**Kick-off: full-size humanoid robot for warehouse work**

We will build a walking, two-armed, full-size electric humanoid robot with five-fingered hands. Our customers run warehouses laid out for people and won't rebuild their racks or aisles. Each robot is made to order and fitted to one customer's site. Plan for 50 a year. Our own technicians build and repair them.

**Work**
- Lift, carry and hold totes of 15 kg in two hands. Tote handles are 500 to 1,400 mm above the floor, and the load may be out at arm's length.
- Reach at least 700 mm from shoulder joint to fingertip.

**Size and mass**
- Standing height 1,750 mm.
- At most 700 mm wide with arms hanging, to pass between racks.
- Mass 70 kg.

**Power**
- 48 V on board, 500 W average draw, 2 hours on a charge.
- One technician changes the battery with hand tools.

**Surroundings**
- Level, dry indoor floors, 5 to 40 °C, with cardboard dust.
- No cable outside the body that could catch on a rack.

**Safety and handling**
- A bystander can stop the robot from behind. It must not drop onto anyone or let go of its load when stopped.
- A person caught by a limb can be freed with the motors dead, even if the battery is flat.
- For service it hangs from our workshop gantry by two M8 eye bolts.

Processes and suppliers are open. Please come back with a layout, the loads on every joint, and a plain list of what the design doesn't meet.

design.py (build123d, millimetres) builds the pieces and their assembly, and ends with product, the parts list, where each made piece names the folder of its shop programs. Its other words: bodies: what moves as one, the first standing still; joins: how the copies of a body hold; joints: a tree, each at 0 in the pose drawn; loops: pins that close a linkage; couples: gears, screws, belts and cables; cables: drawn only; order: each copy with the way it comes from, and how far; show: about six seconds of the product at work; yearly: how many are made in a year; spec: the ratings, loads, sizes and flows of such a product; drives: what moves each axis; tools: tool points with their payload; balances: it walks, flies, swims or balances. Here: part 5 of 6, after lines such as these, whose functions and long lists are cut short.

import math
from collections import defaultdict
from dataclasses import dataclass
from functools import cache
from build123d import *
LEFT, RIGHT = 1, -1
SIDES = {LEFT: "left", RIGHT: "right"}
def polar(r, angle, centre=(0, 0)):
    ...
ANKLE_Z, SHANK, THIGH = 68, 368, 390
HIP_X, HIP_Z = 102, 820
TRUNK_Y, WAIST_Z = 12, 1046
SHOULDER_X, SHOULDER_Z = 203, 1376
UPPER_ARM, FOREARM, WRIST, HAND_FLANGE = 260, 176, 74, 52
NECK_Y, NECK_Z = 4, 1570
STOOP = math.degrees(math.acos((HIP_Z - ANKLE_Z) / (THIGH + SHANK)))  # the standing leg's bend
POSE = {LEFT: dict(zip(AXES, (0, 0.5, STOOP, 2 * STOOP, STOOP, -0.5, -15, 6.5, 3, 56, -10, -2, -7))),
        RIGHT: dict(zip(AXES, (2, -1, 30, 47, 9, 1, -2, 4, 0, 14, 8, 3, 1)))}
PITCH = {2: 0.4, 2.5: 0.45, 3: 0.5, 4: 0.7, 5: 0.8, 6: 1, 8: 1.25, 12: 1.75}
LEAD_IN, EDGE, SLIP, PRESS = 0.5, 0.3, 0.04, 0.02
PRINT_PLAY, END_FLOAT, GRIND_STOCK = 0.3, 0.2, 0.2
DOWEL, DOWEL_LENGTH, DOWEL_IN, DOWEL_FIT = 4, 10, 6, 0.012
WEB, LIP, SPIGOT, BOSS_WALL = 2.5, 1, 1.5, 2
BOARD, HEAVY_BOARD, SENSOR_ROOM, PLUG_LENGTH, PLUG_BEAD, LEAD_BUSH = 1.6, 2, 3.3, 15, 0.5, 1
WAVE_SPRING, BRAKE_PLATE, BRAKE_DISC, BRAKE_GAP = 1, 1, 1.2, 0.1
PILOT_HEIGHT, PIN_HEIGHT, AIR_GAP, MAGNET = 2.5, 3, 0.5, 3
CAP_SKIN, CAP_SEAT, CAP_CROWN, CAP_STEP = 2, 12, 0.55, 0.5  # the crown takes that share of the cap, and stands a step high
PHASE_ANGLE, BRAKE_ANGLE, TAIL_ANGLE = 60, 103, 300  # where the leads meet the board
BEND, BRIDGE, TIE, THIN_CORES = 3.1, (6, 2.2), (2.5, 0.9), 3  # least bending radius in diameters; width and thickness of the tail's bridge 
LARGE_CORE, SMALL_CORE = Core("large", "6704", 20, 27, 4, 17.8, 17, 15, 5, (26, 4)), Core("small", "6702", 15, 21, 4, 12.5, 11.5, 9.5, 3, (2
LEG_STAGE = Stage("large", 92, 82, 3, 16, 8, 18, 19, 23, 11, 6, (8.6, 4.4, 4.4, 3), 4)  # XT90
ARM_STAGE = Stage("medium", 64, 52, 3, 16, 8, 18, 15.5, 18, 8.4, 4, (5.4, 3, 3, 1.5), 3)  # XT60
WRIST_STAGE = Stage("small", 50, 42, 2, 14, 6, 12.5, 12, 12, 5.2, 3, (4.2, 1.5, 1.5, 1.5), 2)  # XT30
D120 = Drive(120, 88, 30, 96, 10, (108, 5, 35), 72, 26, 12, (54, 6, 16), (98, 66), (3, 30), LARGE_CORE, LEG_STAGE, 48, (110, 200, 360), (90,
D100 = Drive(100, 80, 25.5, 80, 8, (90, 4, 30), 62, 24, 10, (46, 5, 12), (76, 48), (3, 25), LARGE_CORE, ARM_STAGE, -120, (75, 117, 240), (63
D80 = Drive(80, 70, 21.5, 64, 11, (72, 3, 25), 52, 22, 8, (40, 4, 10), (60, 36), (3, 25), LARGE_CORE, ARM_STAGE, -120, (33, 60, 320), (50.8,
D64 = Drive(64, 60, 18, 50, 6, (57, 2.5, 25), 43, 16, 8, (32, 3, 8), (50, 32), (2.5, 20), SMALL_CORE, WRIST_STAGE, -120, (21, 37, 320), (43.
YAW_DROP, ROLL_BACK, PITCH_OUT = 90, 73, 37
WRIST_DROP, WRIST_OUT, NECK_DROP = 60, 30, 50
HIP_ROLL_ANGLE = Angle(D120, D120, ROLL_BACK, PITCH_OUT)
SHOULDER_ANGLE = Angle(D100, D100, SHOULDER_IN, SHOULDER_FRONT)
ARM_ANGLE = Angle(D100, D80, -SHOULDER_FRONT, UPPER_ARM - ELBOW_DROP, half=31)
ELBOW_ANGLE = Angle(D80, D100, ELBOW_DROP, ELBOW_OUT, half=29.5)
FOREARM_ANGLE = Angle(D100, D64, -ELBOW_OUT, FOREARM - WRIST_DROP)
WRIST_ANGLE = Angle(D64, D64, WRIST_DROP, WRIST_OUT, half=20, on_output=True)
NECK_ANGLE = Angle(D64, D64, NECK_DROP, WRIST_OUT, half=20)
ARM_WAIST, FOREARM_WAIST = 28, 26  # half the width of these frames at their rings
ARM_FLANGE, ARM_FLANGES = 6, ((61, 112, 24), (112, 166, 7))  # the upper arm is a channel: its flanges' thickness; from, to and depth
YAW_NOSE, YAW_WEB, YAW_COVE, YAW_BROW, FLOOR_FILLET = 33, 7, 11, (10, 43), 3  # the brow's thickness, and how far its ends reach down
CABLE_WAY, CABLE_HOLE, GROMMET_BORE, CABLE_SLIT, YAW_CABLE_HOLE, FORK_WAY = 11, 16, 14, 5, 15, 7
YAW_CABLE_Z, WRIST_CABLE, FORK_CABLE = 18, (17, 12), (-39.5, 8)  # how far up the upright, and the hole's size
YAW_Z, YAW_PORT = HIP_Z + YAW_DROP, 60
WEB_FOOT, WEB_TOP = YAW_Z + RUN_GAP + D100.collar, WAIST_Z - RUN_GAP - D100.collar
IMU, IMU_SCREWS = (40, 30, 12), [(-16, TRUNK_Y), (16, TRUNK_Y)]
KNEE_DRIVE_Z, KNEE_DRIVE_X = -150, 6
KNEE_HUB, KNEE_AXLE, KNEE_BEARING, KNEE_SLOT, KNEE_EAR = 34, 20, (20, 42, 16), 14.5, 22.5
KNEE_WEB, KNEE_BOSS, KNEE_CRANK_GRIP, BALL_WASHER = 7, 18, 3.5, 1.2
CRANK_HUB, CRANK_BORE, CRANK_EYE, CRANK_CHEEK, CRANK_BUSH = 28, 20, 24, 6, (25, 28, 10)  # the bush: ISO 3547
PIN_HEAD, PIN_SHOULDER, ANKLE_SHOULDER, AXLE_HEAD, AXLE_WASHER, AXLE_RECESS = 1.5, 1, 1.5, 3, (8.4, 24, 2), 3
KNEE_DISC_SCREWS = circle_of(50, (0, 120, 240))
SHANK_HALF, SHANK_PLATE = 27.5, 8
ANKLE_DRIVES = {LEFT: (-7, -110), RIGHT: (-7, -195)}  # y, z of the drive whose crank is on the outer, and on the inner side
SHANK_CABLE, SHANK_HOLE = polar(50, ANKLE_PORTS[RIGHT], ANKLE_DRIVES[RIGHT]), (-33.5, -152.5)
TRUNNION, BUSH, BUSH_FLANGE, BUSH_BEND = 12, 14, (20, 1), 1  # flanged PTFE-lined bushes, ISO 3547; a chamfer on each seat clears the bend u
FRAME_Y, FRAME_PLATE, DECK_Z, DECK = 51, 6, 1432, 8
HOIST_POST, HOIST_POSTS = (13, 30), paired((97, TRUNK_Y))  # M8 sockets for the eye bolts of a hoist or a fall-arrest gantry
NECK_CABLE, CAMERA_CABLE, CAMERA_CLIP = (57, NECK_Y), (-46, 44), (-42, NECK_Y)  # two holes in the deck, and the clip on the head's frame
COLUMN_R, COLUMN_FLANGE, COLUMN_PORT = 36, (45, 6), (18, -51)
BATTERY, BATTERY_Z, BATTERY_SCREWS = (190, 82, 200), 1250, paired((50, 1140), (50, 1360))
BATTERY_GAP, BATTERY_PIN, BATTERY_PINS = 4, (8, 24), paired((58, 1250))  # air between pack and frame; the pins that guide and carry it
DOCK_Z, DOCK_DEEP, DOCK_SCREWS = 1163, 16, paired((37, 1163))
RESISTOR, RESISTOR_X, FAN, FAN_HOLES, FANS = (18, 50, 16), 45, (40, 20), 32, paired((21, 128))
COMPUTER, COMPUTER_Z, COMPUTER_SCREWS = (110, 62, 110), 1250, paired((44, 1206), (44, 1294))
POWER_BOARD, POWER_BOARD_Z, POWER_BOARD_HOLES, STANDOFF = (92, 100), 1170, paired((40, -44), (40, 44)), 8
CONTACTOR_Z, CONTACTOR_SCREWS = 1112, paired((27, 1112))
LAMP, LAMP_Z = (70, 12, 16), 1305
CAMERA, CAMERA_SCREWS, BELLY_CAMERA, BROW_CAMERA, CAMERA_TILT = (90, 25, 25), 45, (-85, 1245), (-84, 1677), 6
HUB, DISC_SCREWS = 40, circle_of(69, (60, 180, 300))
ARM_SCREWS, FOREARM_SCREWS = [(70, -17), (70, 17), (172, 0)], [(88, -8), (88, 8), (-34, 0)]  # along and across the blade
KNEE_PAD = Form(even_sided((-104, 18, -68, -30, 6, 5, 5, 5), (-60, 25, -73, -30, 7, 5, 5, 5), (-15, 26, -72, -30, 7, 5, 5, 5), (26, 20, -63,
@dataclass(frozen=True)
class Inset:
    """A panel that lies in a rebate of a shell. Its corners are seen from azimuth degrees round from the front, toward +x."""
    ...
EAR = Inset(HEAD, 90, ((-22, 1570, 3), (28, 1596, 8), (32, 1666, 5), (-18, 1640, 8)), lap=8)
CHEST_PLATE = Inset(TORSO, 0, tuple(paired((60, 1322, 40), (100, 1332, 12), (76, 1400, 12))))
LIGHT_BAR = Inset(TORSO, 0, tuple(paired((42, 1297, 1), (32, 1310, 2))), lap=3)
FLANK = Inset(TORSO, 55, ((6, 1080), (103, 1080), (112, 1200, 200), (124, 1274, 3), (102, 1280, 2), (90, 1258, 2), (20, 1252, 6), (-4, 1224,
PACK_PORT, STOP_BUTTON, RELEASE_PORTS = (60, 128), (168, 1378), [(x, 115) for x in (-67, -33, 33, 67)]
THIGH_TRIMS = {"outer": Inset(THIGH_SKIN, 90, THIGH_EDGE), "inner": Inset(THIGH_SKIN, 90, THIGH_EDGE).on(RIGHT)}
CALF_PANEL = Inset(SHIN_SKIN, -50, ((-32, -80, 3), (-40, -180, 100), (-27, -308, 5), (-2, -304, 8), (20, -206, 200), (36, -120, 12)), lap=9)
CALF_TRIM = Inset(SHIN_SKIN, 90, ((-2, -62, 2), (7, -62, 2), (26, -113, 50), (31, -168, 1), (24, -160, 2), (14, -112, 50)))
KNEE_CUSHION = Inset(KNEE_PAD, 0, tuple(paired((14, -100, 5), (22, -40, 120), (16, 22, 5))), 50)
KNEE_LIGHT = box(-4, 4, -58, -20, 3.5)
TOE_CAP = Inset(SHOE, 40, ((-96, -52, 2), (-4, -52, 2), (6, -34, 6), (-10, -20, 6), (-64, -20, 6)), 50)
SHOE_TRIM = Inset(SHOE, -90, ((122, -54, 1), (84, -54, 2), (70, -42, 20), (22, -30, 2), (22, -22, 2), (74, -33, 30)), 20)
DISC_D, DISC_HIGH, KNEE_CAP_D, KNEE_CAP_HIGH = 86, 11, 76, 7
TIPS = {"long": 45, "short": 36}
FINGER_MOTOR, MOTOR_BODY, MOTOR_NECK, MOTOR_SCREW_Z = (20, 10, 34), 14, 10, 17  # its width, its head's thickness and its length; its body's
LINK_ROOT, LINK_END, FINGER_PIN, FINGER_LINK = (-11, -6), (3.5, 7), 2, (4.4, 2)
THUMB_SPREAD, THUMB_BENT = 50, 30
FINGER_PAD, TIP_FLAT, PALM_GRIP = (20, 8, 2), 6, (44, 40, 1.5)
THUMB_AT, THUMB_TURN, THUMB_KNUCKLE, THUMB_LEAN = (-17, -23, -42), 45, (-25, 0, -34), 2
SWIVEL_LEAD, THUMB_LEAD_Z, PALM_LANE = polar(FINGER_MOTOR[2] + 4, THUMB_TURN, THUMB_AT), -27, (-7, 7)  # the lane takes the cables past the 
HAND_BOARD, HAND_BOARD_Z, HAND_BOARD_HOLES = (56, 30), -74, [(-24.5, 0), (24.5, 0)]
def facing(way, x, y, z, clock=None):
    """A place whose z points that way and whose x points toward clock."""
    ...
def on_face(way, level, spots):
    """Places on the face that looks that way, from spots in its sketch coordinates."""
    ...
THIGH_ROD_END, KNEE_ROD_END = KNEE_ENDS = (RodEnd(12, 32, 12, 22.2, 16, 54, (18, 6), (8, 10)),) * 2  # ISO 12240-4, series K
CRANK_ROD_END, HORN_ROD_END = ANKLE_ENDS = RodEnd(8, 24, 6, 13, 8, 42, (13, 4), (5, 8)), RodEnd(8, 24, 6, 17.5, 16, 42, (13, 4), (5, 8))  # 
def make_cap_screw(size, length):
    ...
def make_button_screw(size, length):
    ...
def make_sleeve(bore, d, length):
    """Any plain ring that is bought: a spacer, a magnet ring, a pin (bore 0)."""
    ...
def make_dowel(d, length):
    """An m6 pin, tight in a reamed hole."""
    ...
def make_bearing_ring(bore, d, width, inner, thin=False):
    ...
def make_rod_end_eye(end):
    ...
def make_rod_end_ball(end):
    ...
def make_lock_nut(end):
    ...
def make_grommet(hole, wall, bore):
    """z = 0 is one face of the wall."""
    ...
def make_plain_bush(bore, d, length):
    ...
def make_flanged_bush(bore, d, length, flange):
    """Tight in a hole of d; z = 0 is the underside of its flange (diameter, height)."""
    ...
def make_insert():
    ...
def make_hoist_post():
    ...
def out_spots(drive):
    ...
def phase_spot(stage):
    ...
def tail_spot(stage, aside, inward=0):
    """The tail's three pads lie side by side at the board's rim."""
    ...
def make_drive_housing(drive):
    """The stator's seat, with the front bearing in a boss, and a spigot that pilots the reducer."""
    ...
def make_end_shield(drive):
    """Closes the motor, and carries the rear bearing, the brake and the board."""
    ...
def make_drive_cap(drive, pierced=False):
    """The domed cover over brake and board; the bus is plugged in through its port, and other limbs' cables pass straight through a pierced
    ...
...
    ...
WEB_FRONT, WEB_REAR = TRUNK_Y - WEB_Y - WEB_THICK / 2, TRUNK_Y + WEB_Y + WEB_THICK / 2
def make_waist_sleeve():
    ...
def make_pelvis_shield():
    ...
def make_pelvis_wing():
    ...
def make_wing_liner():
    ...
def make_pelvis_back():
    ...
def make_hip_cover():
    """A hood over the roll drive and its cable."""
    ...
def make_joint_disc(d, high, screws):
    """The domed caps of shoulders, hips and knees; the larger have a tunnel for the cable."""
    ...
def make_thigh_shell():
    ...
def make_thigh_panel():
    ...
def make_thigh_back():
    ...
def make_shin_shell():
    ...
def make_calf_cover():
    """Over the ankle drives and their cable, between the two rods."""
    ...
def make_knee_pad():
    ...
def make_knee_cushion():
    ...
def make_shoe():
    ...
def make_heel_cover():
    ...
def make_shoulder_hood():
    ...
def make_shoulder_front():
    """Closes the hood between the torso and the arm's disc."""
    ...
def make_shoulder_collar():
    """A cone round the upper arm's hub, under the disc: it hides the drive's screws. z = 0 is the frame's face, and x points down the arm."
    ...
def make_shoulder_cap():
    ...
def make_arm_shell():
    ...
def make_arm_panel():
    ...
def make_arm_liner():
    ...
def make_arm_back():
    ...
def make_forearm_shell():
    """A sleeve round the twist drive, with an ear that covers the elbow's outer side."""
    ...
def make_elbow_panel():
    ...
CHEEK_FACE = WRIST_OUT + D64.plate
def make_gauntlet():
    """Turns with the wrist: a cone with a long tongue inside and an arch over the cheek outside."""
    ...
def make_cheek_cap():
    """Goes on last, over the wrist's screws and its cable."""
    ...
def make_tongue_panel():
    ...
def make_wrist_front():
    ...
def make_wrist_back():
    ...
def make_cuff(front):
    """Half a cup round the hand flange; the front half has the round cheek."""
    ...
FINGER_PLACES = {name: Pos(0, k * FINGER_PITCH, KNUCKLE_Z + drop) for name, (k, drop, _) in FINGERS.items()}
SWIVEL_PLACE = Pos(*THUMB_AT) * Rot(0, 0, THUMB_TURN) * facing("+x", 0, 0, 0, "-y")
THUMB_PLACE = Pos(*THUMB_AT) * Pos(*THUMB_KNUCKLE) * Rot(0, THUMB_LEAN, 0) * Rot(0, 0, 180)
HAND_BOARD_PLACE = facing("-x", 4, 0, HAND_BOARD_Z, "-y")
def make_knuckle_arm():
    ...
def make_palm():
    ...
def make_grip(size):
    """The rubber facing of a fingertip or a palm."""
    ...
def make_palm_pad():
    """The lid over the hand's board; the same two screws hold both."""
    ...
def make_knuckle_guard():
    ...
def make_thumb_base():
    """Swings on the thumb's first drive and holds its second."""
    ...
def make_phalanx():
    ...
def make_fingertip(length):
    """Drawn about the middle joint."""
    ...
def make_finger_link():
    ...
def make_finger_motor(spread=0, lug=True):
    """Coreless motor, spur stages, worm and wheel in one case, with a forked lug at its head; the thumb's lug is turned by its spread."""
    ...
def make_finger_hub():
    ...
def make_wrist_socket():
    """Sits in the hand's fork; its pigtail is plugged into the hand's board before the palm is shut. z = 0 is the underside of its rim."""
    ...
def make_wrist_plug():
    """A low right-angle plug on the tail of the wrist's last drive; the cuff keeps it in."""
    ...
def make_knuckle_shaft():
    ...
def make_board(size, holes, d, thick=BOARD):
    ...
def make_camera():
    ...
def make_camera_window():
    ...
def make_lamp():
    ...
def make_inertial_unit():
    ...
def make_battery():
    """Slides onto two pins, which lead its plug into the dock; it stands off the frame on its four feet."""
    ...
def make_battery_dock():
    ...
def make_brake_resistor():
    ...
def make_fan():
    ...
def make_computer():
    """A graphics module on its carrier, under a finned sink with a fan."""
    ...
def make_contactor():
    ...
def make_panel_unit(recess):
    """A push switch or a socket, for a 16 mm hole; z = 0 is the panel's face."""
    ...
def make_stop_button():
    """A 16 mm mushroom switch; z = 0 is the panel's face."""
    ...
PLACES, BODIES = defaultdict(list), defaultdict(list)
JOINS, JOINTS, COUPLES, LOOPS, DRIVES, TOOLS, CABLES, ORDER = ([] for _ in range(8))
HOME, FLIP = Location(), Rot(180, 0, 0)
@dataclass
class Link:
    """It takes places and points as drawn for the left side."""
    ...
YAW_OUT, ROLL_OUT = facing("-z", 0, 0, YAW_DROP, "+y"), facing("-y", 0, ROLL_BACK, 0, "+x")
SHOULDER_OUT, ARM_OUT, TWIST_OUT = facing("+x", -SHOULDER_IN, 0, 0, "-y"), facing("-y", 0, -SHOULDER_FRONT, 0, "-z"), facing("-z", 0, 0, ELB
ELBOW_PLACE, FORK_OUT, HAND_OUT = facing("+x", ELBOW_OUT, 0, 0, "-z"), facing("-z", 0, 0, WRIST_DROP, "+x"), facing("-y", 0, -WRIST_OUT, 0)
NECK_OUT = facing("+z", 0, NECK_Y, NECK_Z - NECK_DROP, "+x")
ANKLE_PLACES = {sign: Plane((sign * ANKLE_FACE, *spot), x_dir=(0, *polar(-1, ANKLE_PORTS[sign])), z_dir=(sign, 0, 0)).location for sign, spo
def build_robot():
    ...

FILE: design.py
# ---------------------------------------------------------------- cables
# A bus cable is two loose, fine-stranded PTFE power cores, a twisted CAN pair and the brakes' release core: 6 mm2 and 4 across down to the knees, 2.5 mm2 and 3 across in calves, pelvis and arms,
# 1 mm2 and 2 across in wrists and neck. The three in the waist fill 44% of its tube. Each bus is drawn as its thickest core
# A drive's onward cable is a tail that is threaded and soldered to its board at the bench, before the cap goes on; its plug goes into the port of the next drive.
# From its pads it rises in an arch of 3.1 diameters' radius and is tied down on a bridge, so no pull or twist reaches the solder. Beyond the tie its cores lie loose, without a sheath,
# and wind round each other over 120 to 310 of free length: at 90 degrees over the shortest, the copper's strain is under 0.1%.
# The tails of forearm twist and wrist pitch meet in a plug pair above the wrist, and each hand has a plug at its fork. The feeds of legs and arms are threaded toward the power board, ring lugs first.
# All other cables but the battery's single leads hold both ways of their circuit. Only the plugs at the drives' ports and at the hands are drawn

MAIN_LEAD, LOOM, LEG_BUS, BUS, THIN_BUS, DATA_LEAD, FINE_LEAD = 8, 6, LEG_STAGE.core, ARM_STAGE.core, WRIST_STAGE.core, 4.5, 1
POWER_SOCKETS = {"right arm": (-23, 31), "neck": (0, 31), "left arm": (23, 31), "right shoulder": (-25, 15), "computer": (0, 15), "left shoulder": (25, 15),
                 "stop": (-27, 2), "fans": (-13, 2), "lamp": (0, 2), "coil": (13, 2), "logic plus": (27, 2),
                 "drive plus": (-25, -13), "minus": (-8, -13), "release": (8, -13), "resistor": (25, -13), "right leg": (-23, -31), "waist": (0, -29), "left leg": (23, -31)}  # under the power board
HAND_SOCKETS = {"index": (19.5, -11), "middle": (6.5, -11), "ring": (-6.5, -11), "little": (-19.5, -11), "thumb": (13, 11), "bus": (0, 11), "thumb swing": (-13, 11)}


def cable(d, *corners, finish="black rubber"):
    """Lays a cable round corners (body, point), each rounded to its least bending radius."""
    points = [point for _, point in corners]
    ways = [(b - a).normalized() for a, b in zip(points, points[1:])]
    through = []
    for (body, point), a, b in zip(corners, [ways[0], *ways], [*ways, ways[-1]]):
        leg = BEND * d * math.tan(math.radians(a.get_angle(b)) / 2)
        through += [[body, point - a * leg, a], [body, point + b * leg, b]] if leg > 0.1 else [[body, point, a]]
    CABLES.append({"d": d, "finish": finish, "through": through})


def run(link, *spots):
    return [(link.body, link.point(spot)) for spot in spots]


def run_at(link, at, *spots):
    """Corners in the coordinates of a piece that sits at that place."""
    return [(link.body, (link.at(at) * Pos(*spot)).position) for spot in spots]


def to_port(drive, link, at, outside):
    """From a corner so far outside a drive, through the plug in its cap's port, to the socket at the board's rim."""
    return run_at(link, at, (-drive.d / 2 - outside, 0, drive.cable_z), (2 - drive.stage.d / 2, 0, drive.cable_z))


def from_bore(drive, link, at, aside=(0, 0)):
    """From the tail's pads on the board, over its bridge and into the cable tube."""
    pads, arch = tail_spot(drive.stage, 0), drive.board_z - BOARD - BEND * drive.stage.core
    return run_at(link, at, (*pads, drive.board_z), (*pads, arch), (*aside, arch))


def jumper(d, angle, link, at, moving, out, level):
    """Out of one drive's bore, across its bracket at that level, and into the next drive."""
    cable(d, *from_bore(angle.parent, link, at), *run_at(moving, out, (0, 0, level)), *to_port(angle.child, moving, out * child_place(angle), abs(angle.drop - level) - angle.child.d / 2))


def wire_drive(drive, link, at):
    """The motor's three phases (2, 1 or 0.34 mm2) with its thermistor, and the brake's two leads."""
    phases, brake = phase_spot(drive.stage), polar(drive.stage.circle / 2, BRAKE_ANGLE)
    cable(drive.stage.lead, *run_at(link, at, (*phases, drive.back_z + SPIGOT + AIR_GAP), (*phases, drive.board_z)))
    cable(FINE_LEAD, *run_at(link, at, (*brake, drive.board_z + SENSOR_ROOM), (*brake, drive.board_z)))


def wire_leg(pelvis, hip, drum, thigh, shank, roll, pitch):
    groove, outside = THIGH_FACE - 4, ANKLE_FACE + D80.plate + 3
    torso, lane, over = Link("torso", HOME, hip.side), (3.5, TRUNK_Y + 2), YAW_Z + D100.length + 16
    half, under = Link(pelvis.body, HOME, hip.side), WAIST_Z - D100.length - 20
    cable(LEG_BUS, *from_board(Link("torso", HOME), f"{SIDES[hip.side]} leg", -30), *run(torso, (23, -30, 1092), (*lane, 1072)),
          *run(half, (*lane, under), (50, TRUNK_Y + 24, under), (50, TRUNK_Y + 24, over), (HIP_X, TRUNK_Y, over)),
          *run_at(hip, YAW_OUT, (0, 0, D100.plate + 2.5), (45, 0, D100.plate + 2.5), (64, 0, YAW_CABLE_Z)), *to_port(D120, hip, roll, YAW_DROP - YAW_CABLE_Z - D120.d / 2))
    jumper(LEG_BUS, HIP_ROLL_ANGLE, hip, roll, drum, ROLL_OUT, 7)
    cable(LEG_BUS, *from_bore(D120, drum, pitch), *run(thigh, (groove, 0, 0), (groove, 0, -71)), *to_port(D120, thigh, KNEE_DRIVE_PLACE, 13))
    cable(BUS, *from_bore(D120, thigh, KNEE_DRIVE_PLACE), *run(thigh, (RIB_FACE + 6, 0, KNEE_DRIVE_Z), (RIB_FACE + 6, 0, -226), (28, 2, -240), (20, 26, -256), (16, 30, -320), (0, 16, 24 - THIGH)),
          *run(shank, (0, 26, -24), (-14, 46, -70)), *to_port(D80, shank, ANKLE_PLACES[LEFT], 12))
    cable(BUS, *from_bore(D80, shank, ANKLE_PLACES[LEFT]), *run(shank, (outside, *ANKLE_DRIVES[LEFT]), (outside, *SHANK_CABLE)),
          *to_port(D80, shank, ANKLE_PLACES[RIGHT], math.dist(SHANK_CABLE, ANKLE_DRIVES[RIGHT]) - D80.d / 2))


def wire_arm(torso, shoulder, arm, elbow, forearm, roll, twist, bend):
    cable(BUS, *from_board(Link("torso", HOME), f"{SIDES[torso.side]} arm", -30), *run(torso, (23, -30, SHOULDER_Z), (23, TRUNK_Y, SHOULDER_Z)),
          *run_at(shoulder, SHOULDER_OUT, (0, 0, D100.plate + 3)), *to_port(D100, shoulder, roll, 7))
    jumper(BUS, ARM_ANGLE, shoulder, roll, arm, ARM_OUT, 7)
    jumper(BUS, ELBOW_ANGLE, arm, twist, elbow, TWIST_OUT, D80.plate + 2.5)
    jumper(THIN_BUS, FOREARM_ANGLE, elbow, bend, forearm, ELBOW_PLACE, 7)


def hand_socket(hand, name):
    """Its mouth, and a corner before it; the other hand uses the sockets in mirror order."""
    across, up = HAND_SOCKETS[name]
    x = HAND_BOARD_PLACE.position.X - BOARD - 1.5
    return run(hand, (x, -across, HAND_BOARD_Z + 0.8 * up), (x, -across, HAND_BOARD_Z + 1.2 * up))


def wire_wrist(forearm, fork, wrist, end, hand, turn):
    cheek, gap, hole = CHEEK_FACE - 1, (WRIST - D64.d) / 2, WRIST_DROP - WRIST_CABLE[0]
    cable(THIN_BUS, *from_bore(D64, forearm, turn), *run(fork, (0, 0, hole), (cheek, 0, hole), (cheek, 0, 0)), *from_bore(D64, wrist, WRIST_PITCH_PLACE)[::-1])
    cable(THIN_BUS, *to_port(D64, wrist, WRIST_PITCH_PLACE, gap)[::-1], *to_port(D64, wrist, WRIST_TILT_PLACE, gap))
    cable(THIN_BUS, *from_bore(D64, wrist, WRIST_TILT_PLACE), *run(end, (0, -cheek, 0), (0, -cheek, FORK_CABLE[0] + FORK_CABLE[1] / 2)))
    cable(THIN_BUS, *run(end, (0, -WRIST_OUT, FORK_CABLE[0]), (0, 0, FORK_CABLE[0])), *run(hand, (0, 0, -14), (*PALM_LANE, -30), (*PALM_LANE, -52)), *hand_socket(hand, "bus")[::-1])


def wire_hand(hand, swing):
    length, (x, y, z) = FINGER_MOTOR[2], THUMB_AT
    top = HAND_BOARD_Z + HAND_BOARD[1] / 2
    for name, at in FINGER_PLACES.items():
        cable(FINE_LEAD, *hand_socket(hand, name), *run_at(hand, at, (0, 0, length + 3), (0, 0, length)))
    cable(FINE_LEAD, *hand_socket(hand, "thumb swing"), *run(hand, (0, 4, top - 1), (0, SWIVEL_LEAD[1], top + 6), (*SWIVEL_LEAD, top + 6), (*SWIVEL_LEAD, z)), *run_at(hand, SWIVEL_PLACE, (0, 0, length)))
    cable(FINE_LEAD, *hand_socket(hand, "thumb"), *run(hand, (-9, 4, top - 1), (-9, 4, THUMB_LEAD_Z - 5), (x / 8, y / 8, THUMB_LEAD_Z), (1.1 * x, 1.1 * y, THUMB_LEAD_Z)),
          *run_at(swing, THUMB_PLACE, (0, 0, length + 15), (0, 0, length)))


def from_board(torso, name, y):
    """Out of a socket of the power board, back to a corner at y."""
    x, up = POWER_SOCKETS[name]
    return run(torso, (x, FRONT_FACE - STANDOFF, POWER_BOARD_Z + up), (x, y, POWER_BOARD_Z + up))


def wire_trunk(pelvis, torso):
    top, bottom, inner = COMPUTER_Z + COMPUTER[2] / 2, COMPUTER_Z - COMPUTER[2] / 2, REAR_FACE - FRAME_PLATE
    studs, dock = inner - 54, inner - DOCK_DEEP
    cable(MAIN_LEAD, *run(torso, (7, dock, DOCK_Z + 2), (7, -18, DOCK_Z + 2), (10, -18, CONTACTOR_Z), (10, studs, CONTACTOR_Z)), finish="red rubber")
    cable(MAIN_LEAD, *from_board(torso, "drive plus", -32), *run(torso, (-10, -12, CONTACTOR_Z), (-10, studs, CONTACTOR_Z)), finish="red rubber")
    cable(MAIN_LEAD, *from_board(torso, "minus", dock))
    cable(BUS, *from_board(torso, "logic plus", 10), *run(torso, (15, 32, DOCK_Z), (15, dock, DOCK_Z)), finish="red rubber")
    cable(THIN_BUS, *from_board(torso, "coil", -36), *run(torso, (36, -12, 1164), (36, 36, 1150), (36, 36, CONTACTOR_Z), (19.5, 36, CONTACTOR_Z)))
    cable(LOOM, *from_board(torso, "computer", -20), *run(torso, (-22, 0, bottom - 22), (-22, 36, bottom - 22), (-22, 36, bottom)))  # supply, six CAN pairs and the stop's signal
    level = WAIST_Z + D100.plate + RESISTOR[2] / 2
    cable(BUS, *from_board(torso, "resistor", -26), *run(torso, (RESISTOR_X, -26, 1130), (RESISTOR_X, -26, level), (RESISTOR_X, TRUNK_Y - RESISTOR[1] / 2, level)))
    cable(DATA_LEAD, *run(torso, (0, *BELLY_CAMERA), (0, -58, BELLY_CAMERA[1]), (16, -58, top + 22), (16, 45, top + 22), (16, 45, top)))
    cable(THIN_BUS, *from_board(torso, "lamp", -34), *run(torso, (10, -34, 1186), (10, -34, 1280), (0, -62, 1280), (0, -62, LAMP_Z), (0, BELLY_CAMERA[0], LAMP_Z)))
    # The leads of the battery cover lie in long bights behind the pack, so that they are plugged with the cover held aside.
    behind, lid, over = REAR_FACE + BATTERY_GAP + BATTERY[1] + 8, BATTERY_Z + BATTERY[2] / 2, STOP_BUTTON[1]
    cable(BUS, *from_board(torso, "stop", -26), *run(torso, (-34, -14, 1200), (-34, -14, lid + 12), (-34, behind, lid + 12), (-34, behind, BATTERY_Z), (24, behind, BATTERY_Z),
                                                     (24, behind, lid + 12), (24, 110, lid + 12), (0, 110, over)), *run_at(torso, STOP_PLACE, (0, 0, -28)))
    for (x, y), fan in zip(FANS, FAN_PLACES):
        cable(THIN_BUS, *from_board(torso, "fans", -34), *run(torso, (-13, -34, lid + 5), (-13, behind + 5, lid + 5), (-13, behind + 5, 1170), (x, behind + 5, 1145), (x / 2, y, 1145)),
              *run_at(torso, fan, (-x / 2, 0, FAN[1])))
    for at in (SWITCH_PLACE, CHARGE_PLACE):
        x, y, _ = at.position
        cable(BUS, *run_at(torso, at, (0, 0, -22), (0, 0, -38)), *run(torso, (x, behind + 8, at.position.Z + 38), (x, behind + 8, lid - 30), (x, behind - 8, lid - 30)))
    for at in (*RELEASE_PLACES, HOIST_PLACE, RESCUE_PLACE):  # one lead, forked to the two release buttons and their two sockets
        x, y, _ = at.position
        cable(BUS, *from_board(torso, "release", -38), *run(torso, (-7, -30, 1180), (-7, -30, lid + 20), (-24, behind - 12, lid + 20), (-24, behind + 4, lid - 10), (-24, behind + 4, 1200), (math.copysign(52, x), behind + 4, 1200),
                                                            (x, behind + 4, lid + 18), (x, y, lid + 18)), *run_at(torso, at, (0, 0, -22)))
    port, low = to_port(D100, pelvis, WAIST_PLACE, 8)[::-1], WAIST_Z - D100.length - 10
    for side, name in SIDES.items():
        shoulder, hip = to_port(D100, Link(torso.body, HOME, side), SHOULDER_PLACE, 13), to_port(D100, pelvis, yaw_place(side), 12)
        cable(BUS, *from_board(torso, f"{name} shoulder", -22), (torso.body, shoulder[0][1] - Vector(0, 34, 0)), *shoulder)
        cable(BUS, *port, *run(pelvis, (0, WEB_FRONT + 1, low), (0, -22, low), (side * 44, -22, low), (hip[0][1].X, hip[0][1].Y, low)), *hip)  # a forked lead from the waist to both hips
    cable(BUS, *from_board(torso, "waist", -34), *run(torso, (0, -34, 1086), (0, TRUNK_Y - 4, 1066)), *from_bore(D100, pelvis, WAIST_PLACE, (-4, 0))[::-1])
    cable(THIN_BUS, *from_bore(D100, pelvis, WAIST_PLACE, (-4, 0)), *run(pelvis, (0, TRUNK_Y - 4, WEB_FOOT + IMU[2])))


def wire_head(torso, neck, head):
    top, low, high = COMPUTER_Z + COMPUTER[2] / 2, DECK_Z + 30, DECK_Z + 62

    def round_column(z, *angles):
        return [(*polar(COLUMN_R + 10, angle, (0, NECK_Y)), z) for angle in angles]

    cable(THIN_BUS, *from_board(torso, "neck", -24), *run(torso, (0, -24, 1350), (28, NECK_Y, 1400), (28, NECK_Y, DECK_Z - 3.5), (*NECK_CABLE, DECK_Z - 3.5), (*NECK_CABLE, DECK_Z + DECK)), *to_port(D64, torso, NECK_PLACE, 20))
    jumper(THIN_BUS, NECK_ANGLE, torso, NECK_PLACE, neck, NECK_OUT, 13)
    # The brow camera's USB lead keeps both its plugs and passes no drive. Its USB-C plug (12.4 x 6.5, round-ended) goes through the deck's 16 hole, and the split grommet closes round it.
    # It rolls in a bight behind the column as the neck turns, and crosses the pitch axis beside the cap.
    cable(DATA_LEAD, *run(torso, (0, 45, top), (0, 45, top + 30), (-20, 46, 1400), (*CAMERA_CABLE, DECK_Z - 6), (*CAMERA_CABLE, low), *round_column(low, 105, 60), *round_column(high, 60)),
          *run(neck, *round_column(high, 100, 140), (*CAMERA_CLIP, high), (*CAMERA_CLIP, NECK_Z - 20)), *run(head, (*CAMERA_CLIP, NECK_Z + 20), (*CAMERA_CLIP, 1640)), *run_at(head, BROW_PLACE, (0, 0, -24), (0, 0, 0)))


def placed(piece, shape):
    return [at * shape for at in PLACES[piece]]


# ---------------------------------------------------------------- materials and bought units

ALLOY, BLACK_ALLOY, FRAME_ALLOY = ("aluminium 7075-T6", "aluminium"), ("aluminium 7075-T6", "black anodised aluminium"), ("aluminium 6061-T6", "aluminium")
STEEL, TUBE, LINK_STEEL = ("alloy steel 42CrMo4", "steel"), ("aluminium 6061-T6", "aluminium"), ("stainless steel 304", "stainless steel")
WHITE, SILVER, GREY, DARK, RED = (("PA12", colour + " paint") for colour in ("#ececf0", "#bfc0c4", "#77787c", "#48474a", "#d8201c"))
OPAL, SMOKED, SOLE_RUBBER, FR4 = ("PA12", "white plastic"), ("acrylic", "#303236 plastic"), ("rubber NR", "grey rubber"), ("FR4", "green plastic")
GRIP_RUBBER = ("rubber NBR", "light grey rubber")
# A strain wave reducer has the flexspline and wave generator of a flat catalogue set (size 17: teeth on 43.2, 12.5 long; size 20: 50.8, 14; size 25: 63.5, 17).
# Its circular spline has that set's teeth and width, but is ordered with the drive's diameter and bolt circle: 5, 8 and 10 of rim lie between teeth and holes.
MOTORS = {D120: "frameless brushless motor 98 x 21, 48 V 600 W, 2.6 N m rated, 8.5 peak", D100: "frameless brushless motor 76 x 21, 48 V 400 W, 0.9 N m rated, 2.7 peak",
          D80: "frameless brushless motor 60 x 15, 48 V 250 W, 0.4 N m rated, 1.2 peak", D64: "frameless brushless motor 50 x 14, 48 V 100 W, 0.25 N m rated, 0.75 peak"}
REDUCERS = {drive: f"{kind} {abs(drive.ratio)}:1 for {lasting} N m lasting, with crossed-roller output bearing for {tilt} N m of static tilt"
            for drive, kind, lasting, tilt in ((D120, "compound planetary reducer", 110, 490), (D100, "flat strain wave reducer size 25,", 75, 290),
                                               (D80, "flat strain wave reducer size 20,", 34, 140), (D64, "flat strain wave reducer size 17,", 27, 60))}
BRAKES = {LEG_STAGE: "spring-applied brake 48 V 8 W, 5 N m", ARM_STAGE: "spring-applied brake 48 V 5 W, 1.2 N m", WRIST_STAGE: "spring-applied brake 48 V 2 W, 0.32 N m"}
FINGER_DRIVE, STOP_SWITCH = "micro worm gear motor 9 V 4 W 810:1 with bronze wheel, angle sensor and hollow output", "emergency stop switch 16 mm, two break contacts 60 V 2 A"
KNEE_ROD_BEARING, CRANK_ROD_BEARING, HORN_ROD_BEARING = "steel rod end bearing M12 male ISO 12240-4 K, 24 kN static", "rod end bearing M8 male ISO 12240-4 E", "high-misalignment rod end bearing M8 male"
KNEE_PIVOT_BEARING = "sealed double-row angular contact ball bearing 3004-2RS 20 x 42 x 16, 9.6 kN static"
PANEL_THREAD = [{"male": True, "d": 16, "pitch": 1, "from": [0, 0, 0], "to": [0, 0, -12]}]


def made(folder, kind):
    return {"folder": folder, "material": kind[0], "finish": kind[1]}


def bought(name, grams, finish="steel", **more):
    return {"bought": name, "grams": grams, "finish": finish, **more}


def threads(places, size, depth):
    return [{"male": False, "d": size, "pitch": PITCH[size], "from": at.position, "to": (at * Pos(0, 0, -depth)).position} for at in places]


def output_threads(drive):
    return threads(on_face("+z", 0, out_spots(drive)), drive.out[1], drive.out_depth)


def shank_thread(end):
    return [{"male": True, "d": end.size, "pitch": PITCH[end.size], "from": [end.head / 2 + 2, 0, 0], "to": [end.length, 0, 0]}]


FINGER_MOTOR_THREAD = threads([facing("+x", FINGER_MOTOR[0] / 2, 0, MOTOR_SCREW_Z)], 2, 4)
HOIST_THREADS = [{"male": True, "d": 8, "pitch": PITCH[8], "from": [0, 0, 0], "to": [0, 0, -DECK]}, *threads([facing("+z", 0, 0, HOIST_POST[1])], 8, 16)]


def both(moves, side=None):
    return {f"{name} {joint}": angle - (POSE[own] | {"thumb": THUMB_BENT}).get(joint, 0) for own, name in SIDES.items() if side in (None, own) for joint, angle in moves.items()}


STANCE = {"hip pitch": STOOP, "knee": 2 * STOOP, "ankle pitch": STOOP, "hip roll": 0, "ankle roll": 0, "hip yaw": 0}
STRIDE = {"hip pitch": 50, "knee": 85, "ankle pitch": 20, "hip roll": 5, "ankle roll": -5, "hip yaw": 6}
GRIP = {"index": 55, "middle": 55, "ring": 55, "little": 60, "thumb": 14}
SHOW = [
    {"move": both({"shoulder roll": 15, "elbow": 56}), "seconds": 0.5},
    {"move": both(STRIDE | {"shoulder pitch": -15}, RIGHT) | both({"shoulder pitch": 20}, LEFT), "seconds": 0.6},
    {"move": both(STANCE | {"shoulder pitch": 0}), "seconds": 0.6},
    {"move": both(STRIDE | {"shoulder pitch": -15}, LEFT) | both({"shoulder pitch": 20}, RIGHT), "seconds": 0.6},
    {"move": both(STANCE | {"shoulder pitch": 35, "arm twist": 8, "elbow": 45, "forearm twist": 0, "wrist deviation": 10, "thumb swing": 70, "thumb": 0}) | {"neck pitch": 14}, "seconds": 1},
    {"move": both(GRIP | {"shoulder roll": 8, "arm twist": -6, "wrist deviation": -6, "thumb swing": 40}), "seconds": 0.7},
    {"move": both({"shoulder pitch": 25, "elbow": 85, "wrist pitch": -20, "forearm twist": 15}) | {"waist": 40, "neck yaw": 25, "neck pitch": 0}, "seconds": 1.2},
    {"move": both(dict.fromkeys(GRIP, 0) | {"shoulder pitch": 50, "elbow": 40, "wrist pitch": 0, "wrist deviation": 10, "forearm twist": 0}), "seconds": 1},
]

if __name__ == "__main__":
    build_robot()
    assembly = Compound(children=[
        *placed("Housing 120", make_drive_housing(D120)),  # Housing 120
        *placed("End shield 120", make_end_shield(D120)),  # End shield 120
        *placed("Drive cap 120", make_drive_cap(D120)),  # Drive cap 120
        *placed("Rotor shaft 120", make_rotor_shaft(D120)),  # Rotor shaft 120
        *placed("Cable tube 120", make_cable_tube(D120)),  # Cable tube 120
        *placed("Stator 120", make_stator(D120)),  # Stator 120
        *placed("Magnet ring 120", make_sleeve(*magnet_ring(D120))),  # Magnet ring 120
        *placed("Reducer ring 120", make_reducer_ring(D120)),  # Reducer ring 120
        *placed("Reducer input 120", make_reducer_input(D120)),  # Reducer input 120
        *placed("Reducer output 120", make_reducer_output(D120)),  # Reducer output 120
        *placed("Shaft seal 120", make_shaft_seal(D120)),  # Shaft seal 120
        *placed("Lip seal 120", make_lip_seal(D120)),  # Lip seal 120
        *placed("Bus plug 120", make_bus_plug(D120)),  # Bus plug 120
        *placed("Housing 100", make_drive_housing(D100)),  # Housing 100
        *placed("End shield 100", make_end_shield(D100)),  # End shield 100
        *placed("Drive cap 100", make_drive_cap(D100)),  # Drive cap 100
        *placed("Pierced cap 100", make_drive_cap(D100, pierced=True)),  # Pierced cap 100
        *placed("Rotor shaft 100", make_rotor_shaft(D100)),  # Rotor shaft 100
        *placed("Cable tube 100", make_cable_tube(D100)),  # Cable tube 100
        *placed("Stator 100", make_stator(D100)),  # Stator 100
        *placed("Magnet ring 100", make_sleeve(*magnet_ring(D100))),  # Magnet ring 100
        *placed("Reducer ring 100", make_reducer_ring(D100)),  # Reducer ring 100
        *placed("Circular spline 100", make_fixed_gear(D100)),  # Circular spline 100
        *placed("Reducer input 100", make_reducer_input(D100)),  # Reducer input 100
        *placed("Reducer output 100", make_reducer_output(D100)),  # Reducer output 100
        *placed("Shaft seal 100", make_shaft_seal(D100)),  # Shaft seal 100
        *placed("Lip seal 100", make_lip_seal(D100)),  # Lip seal 100
        *placed("Bus plug 100", make_bus_plug(D100)),  # Bus plug 100
        *placed("Housing 80", make_drive_housing(D80)),  # Housing 80
        *placed("End shield 80", make_end_shield(D80)),  # End shield 80
        *placed("Drive cap 80", make_drive_cap(D80)),  # Drive cap 80
        *placed("Rotor shaft 80", make_rotor_shaft(D80)),  # Rotor shaft 80
        *placed("Cable tube 80", make_cable_tube(D80)),  # Cable tube 80
        *placed("Stator 80", make_stator(D80)),  # Stator 80
        *placed("Magnet ring 80", make_sleeve(*magnet_ring(D80))),  # Magnet ring 80
        *placed("Reducer ring 80", make_reducer_ring(D80)),  # Reducer ring 80
        *placed("Circular spline 80", make_fixed_gear(D80)),  # Circular spline 80
        *placed("Reducer input 80", make_reducer_input(D80)),  # Reducer input 80
        *placed("Reducer output 80", make_reducer_output(D80)),  # Reducer output 80
        *placed("Shaft seal 80", make_shaft_seal(D80)),  # Shaft seal 80
        *placed("Lip seal 80", make_lip_seal(D80)),  # Lip seal 80
        *placed("Bus plug 80", make_bus_plug(D80)),  # Bus plug 80
        *placed("Housing 64", make_drive_housing(D64)),  # Housing 64
        *placed("End shield 64", make_end_shield(D64)),  # End shield 64
        *placed("Drive cap 64", make_drive_cap(D64)),  # Drive cap 64
        *placed("Rotor shaft 64", make_rotor_shaft(D64)),  # Rotor shaft 64
        *placed("Cable tube 64", make_cable_tube(D64)),  # Cable tube 64
        *placed("Stator 64", make_stator(D64)),  # Stator 64
        *placed("Magnet ring 64", make_sleeve(*magnet_ring(D64))),  # Magnet ring 64
        *placed("Reducer ring 64", make_reducer_ring(D64)),  # Reducer ring 64
        *placed("Circular spline 64", make_fixed_gear(D64)),  # Circular spline 64
        *placed("Reducer input 64", make_reducer_input(D64)),  # Reducer input 64
        *placed("Reducer output 64", make_reducer_output(D64)),  # Reducer output 64
        *placed("Shaft seal 64", make_shaft_seal(D64)),  # Shaft seal 64
        *placed("Lip seal 64", make_lip_seal(D64)),  # Lip seal 64
        *placed("Bus plug 64", make_bus_plug(D64)),  # Bus plug 64

        *placed("Brake large", make_brake_body(LEG_STAGE, LARGE_CORE)),  # Brake large
        *placed("Brake disc large", make_brake_disc(LEG_STAGE, LARGE_CORE)),  # Brake disc large
        *placed("Brake hub large", make_brake_hub(LEG_STAGE, LARGE_CORE)),  # Brake hub large
        *placed("Lead bush large", make_sleeve(LEG_STAGE.lead + 0.4, LEG_STAGE.lead + 2 * LEAD_BUSH + SLIP, LEG_STAGE.brake + WEB + SPIGOT)),  # Lead bush large
        *placed("Driver board large", make_driver_board(LEG_STAGE)),  # Driver board large
        *placed("Tail bridge large", make_tail_bridge(LEG_STAGE)),  # Tail bridge large
        *placed("Tail tie large", make_tail_tie(LEG_STAGE)),  # Tail tie large
        *placed("Brake medium", make_brake_body(ARM_STAGE, LARGE_CORE)),  # Brake medium
        *placed("Brake disc medium", make_brake_disc(ARM_STAGE, LARGE_CORE)),  # Brake disc medium
        *placed("Brake hub medium", make_brake_hub(ARM_STAGE, LARGE_CORE)),  # Brake hub medium
        *placed("Lead bush medium", make_sleeve(ARM_STAGE.lead + 0.4, ARM_STAGE.lead + 2 * LEAD_BUSH + SLIP, ARM_STAGE.brake + WEB + SPIGOT)),  # Lead bush medium
        *placed("Driver board medium", make_driver_board(ARM_STAGE)),  # Driver board medium
        *placed("Tail bridge medium", make_tail_bridge(ARM_STAGE)),  # Tail bridge medium
        *placed("Tail tie medium", make_tail_tie(ARM_STAGE)),  # Tail tie medium
        *placed("Brake small", make_brake_body(WRIST_STAGE, SMALL_CORE)),  # Brake small
        *placed("Brake disc small", make_brake_disc(WRIST_STAGE, SMALL_CORE)),  # Brake disc small
        *placed("Brake hub small", make_brake_hub(WRIST_STAGE, SMALL_CORE)),  # Brake hub small
        *placed("Lead bush small", make_sleeve(WRIST_STAGE.lead + 0.4, WRIST_STAGE.lead + 2 * LEAD_BUSH + SLIP, WRIST_STAGE.brake + WEB + SPIGOT)),  # Lead bush small
        *placed("Driver board small", make_driver_board(WRIST_STAGE)),  # Driver board small
        *placed("Tail bridge small", make_tail_bridge(WRIST_STAGE)),  # Tail bridge small
        *placed("Tail tie small", make_tail_tie(WRIST_STAGE)),  # Tail tie small
        *placed("Rotor encoder ring large", make_sleeve(*encoder_ring(LARGE_CORE))),  # Rotor encoder ring large
        *placed("Joint encoder ring large", make_code_disc(LARGE_CORE)),  # Joint encoder ring large
        *placed("Encoder cover large", make_encoder_cover(LARGE_CORE)),  # Encoder cover large
        *placed("Wave spring large", make_sleeve(LARGE_CORE.seat - 3, LARGE_CORE.seat - 0.4, WAVE_SPRING + END_FLOAT)),  # Wave spring large
        *placed("Rotor encoder ring small", make_sleeve(*encoder_ring(SMALL_CORE))),  # Rotor encoder ring small
        *placed("Joint encoder ring small", make_code_disc(SMALL_CORE)),  # Joint encoder ring small
        *placed("Encoder cover small", make_encoder_cover(SMALL_CORE)),  # Encoder cover small
        *placed("Wave spring small", make_sleeve(SMALL_CORE.seat - 3, SMALL_CORE.seat - 0.4, WAVE_SPRING + END_FLOAT)),  # Wave spring small
        *placed("Pelvis plate", make_pelvis_plate()),  # Pelvis plate
        *placed("Pelvis web", make_pelvis_web()),  # Pelvis web
        *placed("Waist ring", make_waist_ring()),  # Waist ring
        *placed("Waist plate", make_waist_plate()),  # Waist plate
        *placed("Shoulder ring", make_shoulder_ring()),  # Shoulder ring
        *placed("Neck deck", make_neck_deck()),  # Neck deck
        *placed("Knee block", make_knee_block()),  # Knee block
        *placed("Toe lug", make_toe_lug()),  # Toe lug
        *placed("Heel block", make_heel_block()),  # Heel block
        *placed("Foot plate", make_foot_plate()),  # Foot plate
        *placed("Hand fork", make_hand_fork()),  # Hand fork
        *placed("Ankle cross", make_ankle_cross()),  # Ankle cross
        *placed("Front frame", make_torso_frame("-y")),  # Front frame
        *placed("Rear frame", make_torso_frame("+y")),  # Rear frame
        *placed("Neck column", make_neck_column()),  # Neck column
        *placed("Hip yaw bracket", make_hip_yaw_bracket()),  # Hip yaw bracket
        *placed("Hip roll bracket", make_angle_bracket(HIP_ROLL_ANGLE)),  # Hip roll bracket
        *placed("Shoulder bracket", make_angle_bracket(SHOULDER_ANGLE)),  # Shoulder bracket
        *placed("Elbow bracket", make_angle_bracket(ELBOW_ANGLE)),  # Elbow bracket
        *placed("Wrist fork", make_angle_bracket(WRIST_ANGLE)),  # Wrist fork
        *placed("Neck bracket", make_angle_bracket(NECK_ANGLE)),  # Neck bracket
        *placed("Head cheek", make_head_cheek()),  # Head cheek
        *placed("Upper arm frame", make_arm_frame(ARM_ANGLE, ARM_WAIST, ARM_SCREWS + DISC_SCREWS, ARM_FLANGES)),  # Upper arm frame
        *placed("Forearm frame", make_arm_frame(FOREARM_ANGLE, FOREARM_WAIST, FOREARM_SCREWS)),  # Forearm frame
        *placed("Wrist frame left", make_wrist_frame(LEFT)),  # Wrist frame left
        *placed("Wrist frame right", make_wrist_frame(RIGHT)),  # Wrist frame right
        *placed("Thigh frame left", make_thigh_frame(LEFT)),  # Thigh frame left
        *placed("Thigh frame right", make_thigh_frame(RIGHT)),  # Thigh frame right
        *placed("Knee drive mount left", make_knee_drive_mount(LEFT)),  # Knee drive mount left
        *placed("Knee drive mount right", make_knee_drive_mount(RIGHT)),  # Knee drive mount right
        *placed("Knee cheek left", make_knee_cheek(LEFT)),  # Knee cheek left
        *placed("Knee cheek right", make_knee_cheek(RIGHT)),  # Knee cheek right
        *placed("Shank plate left", make_shank_plate(LEFT)),  # Shank plate left
        *placed("Shank plate right", make_shank_plate(RIGHT)),  # Shank plate right
        *placed("Knee crank", make_knee_crank()),  # Knee crank
        *placed("Crank cheek", make_crank_cheek()),  # Crank cheek
        *placed("Ankle crank", make_ankle_crank()),  # Ankle crank
        *placed("Knee rod", make_push_rod(KNEE_ROD, KNEE_ENDS)),  # Knee rod
        *placed("Ankle rod long", make_push_rod(ANKLE_RODS[LEFT], ANKLE_ENDS)),  # Ankle rod long
        *placed("Ankle rod short", make_push_rod(ANKLE_RODS[RIGHT], ANKLE_ENDS)),  # Ankle rod short
        *placed("Thigh post", make_thigh_post()),  # Thigh post
        *placed("Shin post", make_shin_post()),  # Shin post
        *placed("Knee axle", make_pin(KNEE_PIVOT)),  # Knee axle
        *placed("Knee crank pin", make_pin(KNEE_CRANK_PIN)),  # Knee crank pin
        *placed("Lever pin", make_pin(LEVER_PIN)),  # Lever pin
        *placed("Ankle crank pin", make_pin(ANKLE_CRANK_PIN)),  # Ankle crank pin
        *placed("Horn axle", make_pin(HORN_AXLE)),  # Horn axle
        *placed("Knee spacer", make_spacer(KNEE_AXLE + 0.2, KNEE_AXLE + 6, PITCH_OUT - KNEE_SEAT[1])),  # Knee spacer
        *placed("Knee sleeve", make_spacer(*KNEE_SLEEVE)),  # Knee sleeve
        *placed("Ball spacer", make_spacer(*BALL_SPACER)),  # Ball spacer
        *placed("Ball washer", make_sleeve(LEVER_PIN.d + 0.1, 18, BALL_WASHER)),  # Ball washer
        *placed("Axle washer", make_sleeve(*AXLE_WASHER)),  # Axle washer
        *placed("Trunnion", make_trunnion()),  # Trunnion
        *placed("Sole", make_sole()),  # Sole
        *placed("Finger pad", make_grip(FINGER_PAD)),  # Finger pad
        *placed("Palm grip", make_grip(PALM_GRIP)),  # Palm grip
        *placed("Finger link", make_finger_link()),  # Finger link
        *placed("Knuckle arm", make_knuckle_arm()),  # Knuckle arm
        *placed("Camera window", make_camera_window()),  # Camera window
        *placed("Chest shell", make_chest_shell()),  # Chest shell
        *placed("Back shell", make_back_shell()),  # Back shell
        *placed("Battery cover", make_battery_cover()),  # Battery cover
        *placed("Belly panel", make_belly_panel()),  # Belly panel
        *placed("Pelvis shield", make_pelvis_shield()),  # Pelvis shield
        *placed("Pelvis wing left", make_pelvis_wing(LEFT)),  # Pelvis wing left
        *placed("Pelvis wing right", make_pelvis_wing(RIGHT)),  # Pelvis wing right
        *placed("Pelvis back", make_pelvis_back()),  # Pelvis back
        *placed("Hip cover", make_hip_cover()),  # Hip cover
        *placed("Thigh shell left", make_thigh_shell(LEFT)),  # Thigh shell left
        *placed("Thigh shell right", make_thigh_shell(RIGHT)),  # Thigh shell right
        *placed("Thigh back left", make_thigh_back(LEFT)),  # Thigh back left
        *placed("Thigh back right", make_thigh_back(RIGHT)),  # Thigh back right
        *placed("Shin shell left", make_shin_shell(LEFT)),  # Shin shell left
        *placed("Shin shell right", make_shin_shell(RIGHT)),  # Shin shell right
        *placed("Calf cover", make_calf_cover()),  # Calf cover
        *placed("Knee pad left", make_knee_pad(LEFT)),  # Knee pad left
        *placed("Knee pad right", make_knee_pad(RIGHT)),  # Knee pad right
        *placed("Shoe left", make_shoe(LEFT)),  # Shoe left
        *placed("Shoe right", make_shoe(RIGHT)),  # Shoe right
        *placed("Shoulder hood left", make_shoulder_hood(LEFT)),  # Shoulder hood left
        *placed("Shoulder hood right", make_shoulder_hood(RIGHT)),  # Shoulder hood right
        *placed("Shoulder front left", make_shoulder_front(LEFT)),  # Shoulder front left
        *placed("Shoulder front right", make_shoulder_front(RIGHT)),  # Shoulder front right
        *placed("Arm shell left", make_arm_shell(LEFT)),  # Arm shell left
        *placed("Arm shell right", make_arm_shell(RIGHT)),  # Arm shell right
        *placed("Arm back left", make_arm_back(LEFT)),  # Arm back left
        *placed("Arm back right", make_arm_back(RIGHT)),  # Arm back right
        *placed("Forearm shell left", make_forearm_shell(LEFT)),  # Forearm shell left
        *placed("Forearm shell right", make_forearm_shell(RIGHT)),  # Forearm shell right
        *placed("Gauntlet left", make_gauntlet(LEFT)),  # Gauntlet left
        *placed("Gauntlet right", make_gauntlet(RIGHT)),  # Gauntlet right
        *placed("Cheek cap", make_cheek_cap()),  # Cheek cap
        *placed("Wrist front left", make_wrist_front(LEFT)),  # Wrist front left
        *placed("Wrist front right", make_wrist_front(RIGHT)),  # Wrist front right
        *placed("Wrist back left", make_wrist_back(LEFT)),  # Wrist back left
        *placed("Wrist back right", make_wrist_back(RIGHT)),  # Wrist back right
        *placed("Palm left", make_palm(LEFT)),  # Palm left
        *placed("Palm right", make_palm(RIGHT)),  # Palm right
        *placed("Thumb base left", make_thumb_base(LEFT)),  # Thumb base left
        *placed("Thumb base right", make_thumb_base(RIGHT)),  # Thumb base right
        *placed("Phalanx", make_phalanx()),  # Phalanx
        *placed("Helmet", make_helmet()),  # Helmet
        *placed("Helmet back", make_helmet_back()),  # Helmet back
        *placed("Face shield", make_face_shield()),  # Face shield
        *placed("Shoulder socket left", make_shoulder_socket(LEFT)),  # Shoulder socket left
        *placed("Shoulder socket right", make_shoulder_socket(RIGHT)),  # Shoulder socket right
        *placed("Heel cover", make_heel_cover()),  # Heel cover
        *placed("Arm liner left", make_arm_liner(LEFT)),  # Arm liner left
        *placed("Arm liner right", make_arm_liner(RIGHT)),  # Arm liner right
        *placed("Head frame", make_head_frame()),  # Head frame
        *placed("Neck sleeve", make_neck_sleeve()),  # Neck sleeve
        *placed("Belly frame", make_belly_frame()),  # Belly frame
        *placed("Waist sleeve", make_waist_sleeve()),  # Waist sleeve
        *placed("Thigh panel left", make_thigh_panel(LEFT)),  # Thigh panel left
        *placed("Thigh panel right", make_thigh_panel(RIGHT)),  # Thigh panel right
        *placed("Knee cushion", make_knee_cushion()),  # Knee cushion
        *placed("Shoulder cap left", make_shoulder_cap(LEFT)),  # Shoulder cap left
        *placed("Shoulder cap right", make_shoulder_cap(RIGHT)),  # Shoulder cap right
        *placed("Elbow panel left", make_elbow_panel(LEFT)),  # Elbow panel left
        *placed("Elbow panel right", make_elbow_panel(RIGHT)),  # Elbow panel right
        *placed("Palm pad left", make_palm_pad(LEFT)),  # Palm pad left
        *placed("Palm pad right", make_palm_pad(RIGHT)),  # Palm pad right
        *placed("Tongue panel", make_tongue_panel()),  # Tongue panel
        *placed("Ear trim left", make_ear_trim(LEFT)),  # Ear trim left
        *placed("Ear trim right", make_ear_trim(RIGHT)),  # Ear trim right
        *placed("Collar", make_collar()),  # Collar
        *placed("Flank trim left", make_flank_trim(LEFT)),  # Flank trim left
        *placed("Flank trim right", make_flank_trim(RIGHT)),  # Flank trim right
        *placed("Armhole trim left", make_armhole_trim(LEFT)),  # Armhole trim left
        *placed("Armhole trim right", make_armhole_trim(RIGHT)),  # Armhole trim right
        *placed("Wing liner left", make_wing_liner(LEFT)),  # Wing liner left
        *placed("Wing liner right", make_wing_liner(RIGHT)),  # Wing liner right
        *placed("Knuckle guard left", make_knuckle_guard(LEFT)),  # Knuckle guard left
        *placed("Knuckle guard right", make_knuckle_guard(RIGHT)),  # Knuckle guard right
        *placed("Ear cover left", make_handed_panel(EAR, LEFT)),  # Ear cover left
        *placed("Ear cover right", make_handed_panel(EAR, RIGHT)),  # Ear cover right
        *placed("Flank panel left", make_handed_panel(FLANK, LEFT)),  # Flank panel left
        *placed("Flank panel right", make_handed_panel(FLANK, RIGHT)),  # Flank panel right
        *placed("Thigh outer trim left", make_handed_panel(THIGH_TRIMS["outer"], LEFT)),  # Thigh outer trim left
        *placed("Thigh outer trim right", make_handed_panel(THIGH_TRIMS["outer"], RIGHT)),  # Thigh outer trim right
        *placed("Thigh inner trim left", make_handed_panel(THIGH_TRIMS["inner"], LEFT)),  # Thigh inner trim left
        *placed("Thigh inner trim right", make_handed_panel(THIGH_TRIMS["inner"], RIGHT)),  # Thigh inner trim right
        *placed("Calf panel left", make_handed_panel(CALF_PANEL, LEFT)),  # Calf panel left
        *placed("Calf panel right", make_handed_panel(CALF_PANEL, RIGHT)),  # Calf panel right
        *placed("Calf trim left", make_handed_panel(CALF_TRIM, LEFT)),  # Calf trim left
        *placed("Calf trim right", make_handed_panel(CALF_TRIM, RIGHT)),  # Calf trim right
        *placed("Toe cap left", make_handed_panel(TOE_CAP, LEFT)),  # Toe cap left
        *placed("Toe cap right", make_handed_panel(TOE_CAP, RIGHT)),  # Toe cap right
        *placed("Shoe trim left", make_handed_panel(SHOE_TRIM, LEFT)),  # Shoe trim left
        *placed("Shoe trim right", make_handed_panel(SHOE_TRIM, RIGHT)),  # Shoe trim right
        *placed("Arm panel left", make_arm_panel(LEFT)),  # Arm panel left
        *placed("Arm panel right", make_arm_panel(RIGHT)),  # Arm panel right
        *placed("Chest plate", make_panel(CHEST_PLATE)),  # Chest plate
        *placed("Light bar", make_panel(LIGHT_BAR)),  # Light bar
        *placed("Knee inset", make_panel(Inset(KNEE_PAD, 0, tuple(KNEE_LIGHT), KNEE_CUSHION.start))),  # Knee inset
        *placed("Joint disc", make_joint_disc(DISC_D, DISC_HIGH, DISC_SCREWS)),  # Joint disc
        *placed("Shoulder collar", make_shoulder_collar()),  # Shoulder collar
        *placed("Knee cap", make_joint_disc(KNEE_CAP_D, KNEE_CAP_HIGH, KNEE_DISC_SCREWS)),  # Knee cap
        *placed("Belt front", make_belt("-y")),  # Belt front
        *placed("Belt back", make_belt("+y")),  # Belt back
        *placed("Cuff front", make_cuff(front=True)),  # Cuff front
        *placed("Cuff back", make_cuff(front=False)),  # Cuff back
        *placed("Fingertip long", make_fingertip(TIPS["long"])),  # Fingertip long
        *placed("Fingertip short", make_fingertip(TIPS["short"])),  # Fingertip short
        *placed("Power board", make_board(POWER_BOARD, POWER_BOARD_HOLES, 3.2, HEAVY_BOARD)),  # Power board
        *placed("Hand board", make_board(HAND_BOARD, HAND_BOARD_HOLES, 2.4)),  # Hand board
        *placed("Thigh rod end", make_rod_end_eye(THIGH_ROD_END)),  # Thigh rod end
        *placed("Thigh ball", make_rod_end_ball(THIGH_ROD_END)),  # Thigh ball
        *placed("Knee rod end", make_rod_end_eye(KNEE_ROD_END)),  # Knee rod end
        *placed("Knee ball", make_rod_end_ball(KNEE_ROD_END)),  # Knee ball
        *placed("Crank rod end", make_rod_end_eye(CRANK_ROD_END)),  # Crank rod end
        *placed("Crank ball", make_rod_end_ball(CRANK_ROD_END)),  # Crank ball
        *placed("Horn rod end", make_rod_end_eye(HORN_ROD_END)),  # Horn rod end
        *placed("Horn ball", make_rod_end_ball(HORN_ROD_END)),  # Horn ball
        *placed("Lock nut M8", make_lock_nut(CRANK_ROD_END)),  # Lock nut M8
        *placed("Lock nut M12", make_lock_nut(KNEE_ROD_END)),  # Lock nut M12
        *placed("Bearing 3004 inner", make_bearing_ring(*KNEE_BEARING, inner=True)),  # Bearing 3004 inner
        *placed("Bearing 3004 outer", make_bearing_ring(*KNEE_BEARING, inner=False)),  # Bearing 3004 outer
        *placed("Bearing 6702 inner", make_bearing_ring(SMALL_CORE.shaft, SMALL_CORE.seat, SMALL_CORE.width, inner=True, thin=True)),  # Bearing 6702 inner
        *placed("Bearing 6702 outer", make_bearing_ring(SMALL_CORE.shaft, SMALL_CORE.seat, SMALL_CORE.width, inner=False, thin=True)),  # Bearing 6702 outer
        *placed("Bearing 6704 inner", make_bearing_ring(LARGE_CORE.shaft, LARGE_CORE.seat, LARGE_CORE.width, inner=True, thin=True)),  # Bearing 6704 inner
        *placed("Bearing 6704 outer", make_bearing_ring(LARGE_CORE.shaft, LARGE_CORE.seat, LARGE_CORE.width, inner=False, thin=True)),  # Bearing 6704 outer
        *placed("Ankle bush", make_flanged_bush(TRUNNION, BUSH, SHANK_PLATE, BUSH_FLANGE)),  # Ankle bush
        *placed("Crank bush", make_plain_bush(*CRANK_BUSH)),  # Crank bush
        *placed("Finger motor", make_finger_motor()),  # Finger motor
        *placed("Thumb motor", make_finger_motor(THUMB_SPREAD)),  # Thumb motor
        *placed("Swivel motor", make_finger_motor(lug=False)),  # Swivel motor
        *placed("Finger hub", make_finger_hub()),  # Finger hub
        *placed("Knuckle shaft", make_knuckle_shaft()),  # Knuckle shaft
        *placed("Wrist socket", make_wrist_socket()),  # Wrist socket
        *placed("Wrist plug", make_wrist_plug()),  # Wrist plug
        *placed("Pin 2x10", make_sleeve(0, FINGER_PIN, 10)),  # Pin 2x10
        *placed("Pin 2x16", make_sleeve(0, FINGER_PIN, 16)),  # Pin 2x16
        *placed("Dowel pin", make_dowel(DOWEL, DOWEL_LENGTH)),  # Dowel pin
        *placed("Battery pin", make_dowel(*BATTERY_PIN)),  # Battery pin
        *placed("Hoist post", make_hoist_post()),  # Hoist post
        *placed("Grommet 2", make_grommet(CABLE_HOLE, CAP_SKIN, GROMMET_BORE)),  # Grommet 2
        *placed("Grommet 8", make_grommet(CABLE_HOLE, SHANK_PLATE, GROMMET_BORE)),  # Grommet 8
        *placed("Cable bush", make_flanged_bush(YAW_CABLE_HOLE - 2 * LEAD_BUSH, YAW_CABLE_HOLE, D120.collar + YAW_BROW[0] + 2, (YAW_CABLE_HOLE + 3, LIP))),  # Cable bush
        *placed("Insert M4", make_insert()),  # Insert M4
        *placed("Board spacer", make_sleeve(3.2, 6, STANDOFF)),  # Board spacer
        *placed("Camera spacer", make_sleeve(3.2, 8, FRONT_FACE - BELLY_CAMERA[0])),  # Camera spacer
        *placed("Depth camera", make_camera()),  # Depth camera
        *placed("Inertial unit", make_inertial_unit()),  # Inertial unit
        *placed("Battery", make_battery()),  # Battery
        *placed("Battery dock", make_battery_dock()),  # Battery dock
        *placed("Computer", make_computer()),  # Computer
        *placed("Contactor", make_contactor()),  # Contactor
        *placed("Brake resistor", make_brake_resistor()),  # Brake resistor
        *placed("Fan", make_fan()),  # Fan
        *placed("Stop button", make_stop_button()),  # Stop button
        *placed("Main switch", make_panel_unit(0.5)),  # Main switch
        *placed("Charging socket", make_panel_unit(9)),  # Charging socket
        *placed("Release button", make_panel_unit(2)),  # Release button
        *placed("Release socket", make_panel_unit(9)),  # Release socket
        *placed("Hoist socket", make_panel_unit(9)),  # Hoist socket
        *placed("Tilt switch", make_sleeve(0, 24, 14)),  # Tilt switch
        *placed("Panel nut", make_sleeve(16, 21, 4)),  # Panel nut
        *placed("Status lamp", make_lamp()),  # Status lamp
        *placed("Button screw M3x8", make_button_screw(3, 8)),  # Button screw M3x8
        *placed("Button screw M5x8", make_button_screw(5, 8)),  # Button screw M5x8
        *placed("Button screw M6x12", make_button_screw(6, 12)),  # Button screw M6x12
        *placed("Button screw M8x10", make_button_screw(8, 10)),  # Button screw M8x10
        *placed("Button screw M8x16", make_button_screw(8, 16)),  # Button screw M8x16
        *placed("Cap screw M2.5x20", make_cap_screw(2.5, 20)),  # Cap screw M2.5x20
        *placed("Cap screw M2.5x25", make_cap_screw(2.5, 25)),  # Cap screw M2.5x25
        *placed("Cap screw M2x14", make_cap_screw(2, 14)),  # Cap screw M2x14
        *placed("Cap screw M2x5", make_cap_screw(2, 5)),  # Cap screw M2x5
        *placed("Cap screw M3x10", make_cap_screw(3, 10)),  # Cap screw M3x10
        *placed("Cap screw M3x14", make_cap_screw(3, 14)),  # Cap screw M3x14
        *placed("Cap screw M3x16", make_cap_screw(3, 16)),  # Cap screw M3x16
        *placed("Cap screw M3x20", make_cap_screw(3, 20)),  # Cap screw M3x20
        *placed("Cap screw M3x25", make_cap_screw(3, 25)),  # Cap screw M3x25
        *placed("Cap screw M3x30", make_cap_screw(3, 30)),  # Cap screw M3x30
        *placed("Cap screw M3x50", make_cap_screw(3, 50)),  # Cap screw M3x50
        *placed("Cap screw M3x8", make_cap_screw(3, 8)),  # Cap screw M3x8
        *placed("Cap screw M4x10", make_cap_screw(4, 10)),  # Cap screw M4x10
        *placed("Cap screw M4x12", make_cap_screw(4, 12)),  # Cap screw M4x12
        *placed("Cap screw M4x16", make_cap_screw(4, 16)),  # Cap screw M4x16
        *placed("Cap screw M4x30", make_cap_screw(4, 30)),  # Cap screw M4x30
        *placed("Cap screw M5x10", make_cap_screw(5, 10)),  # Cap screw M5x10
        *placed("Cap screw M5x12", make_cap_screw(5, 12)),  # Cap screw M5x12
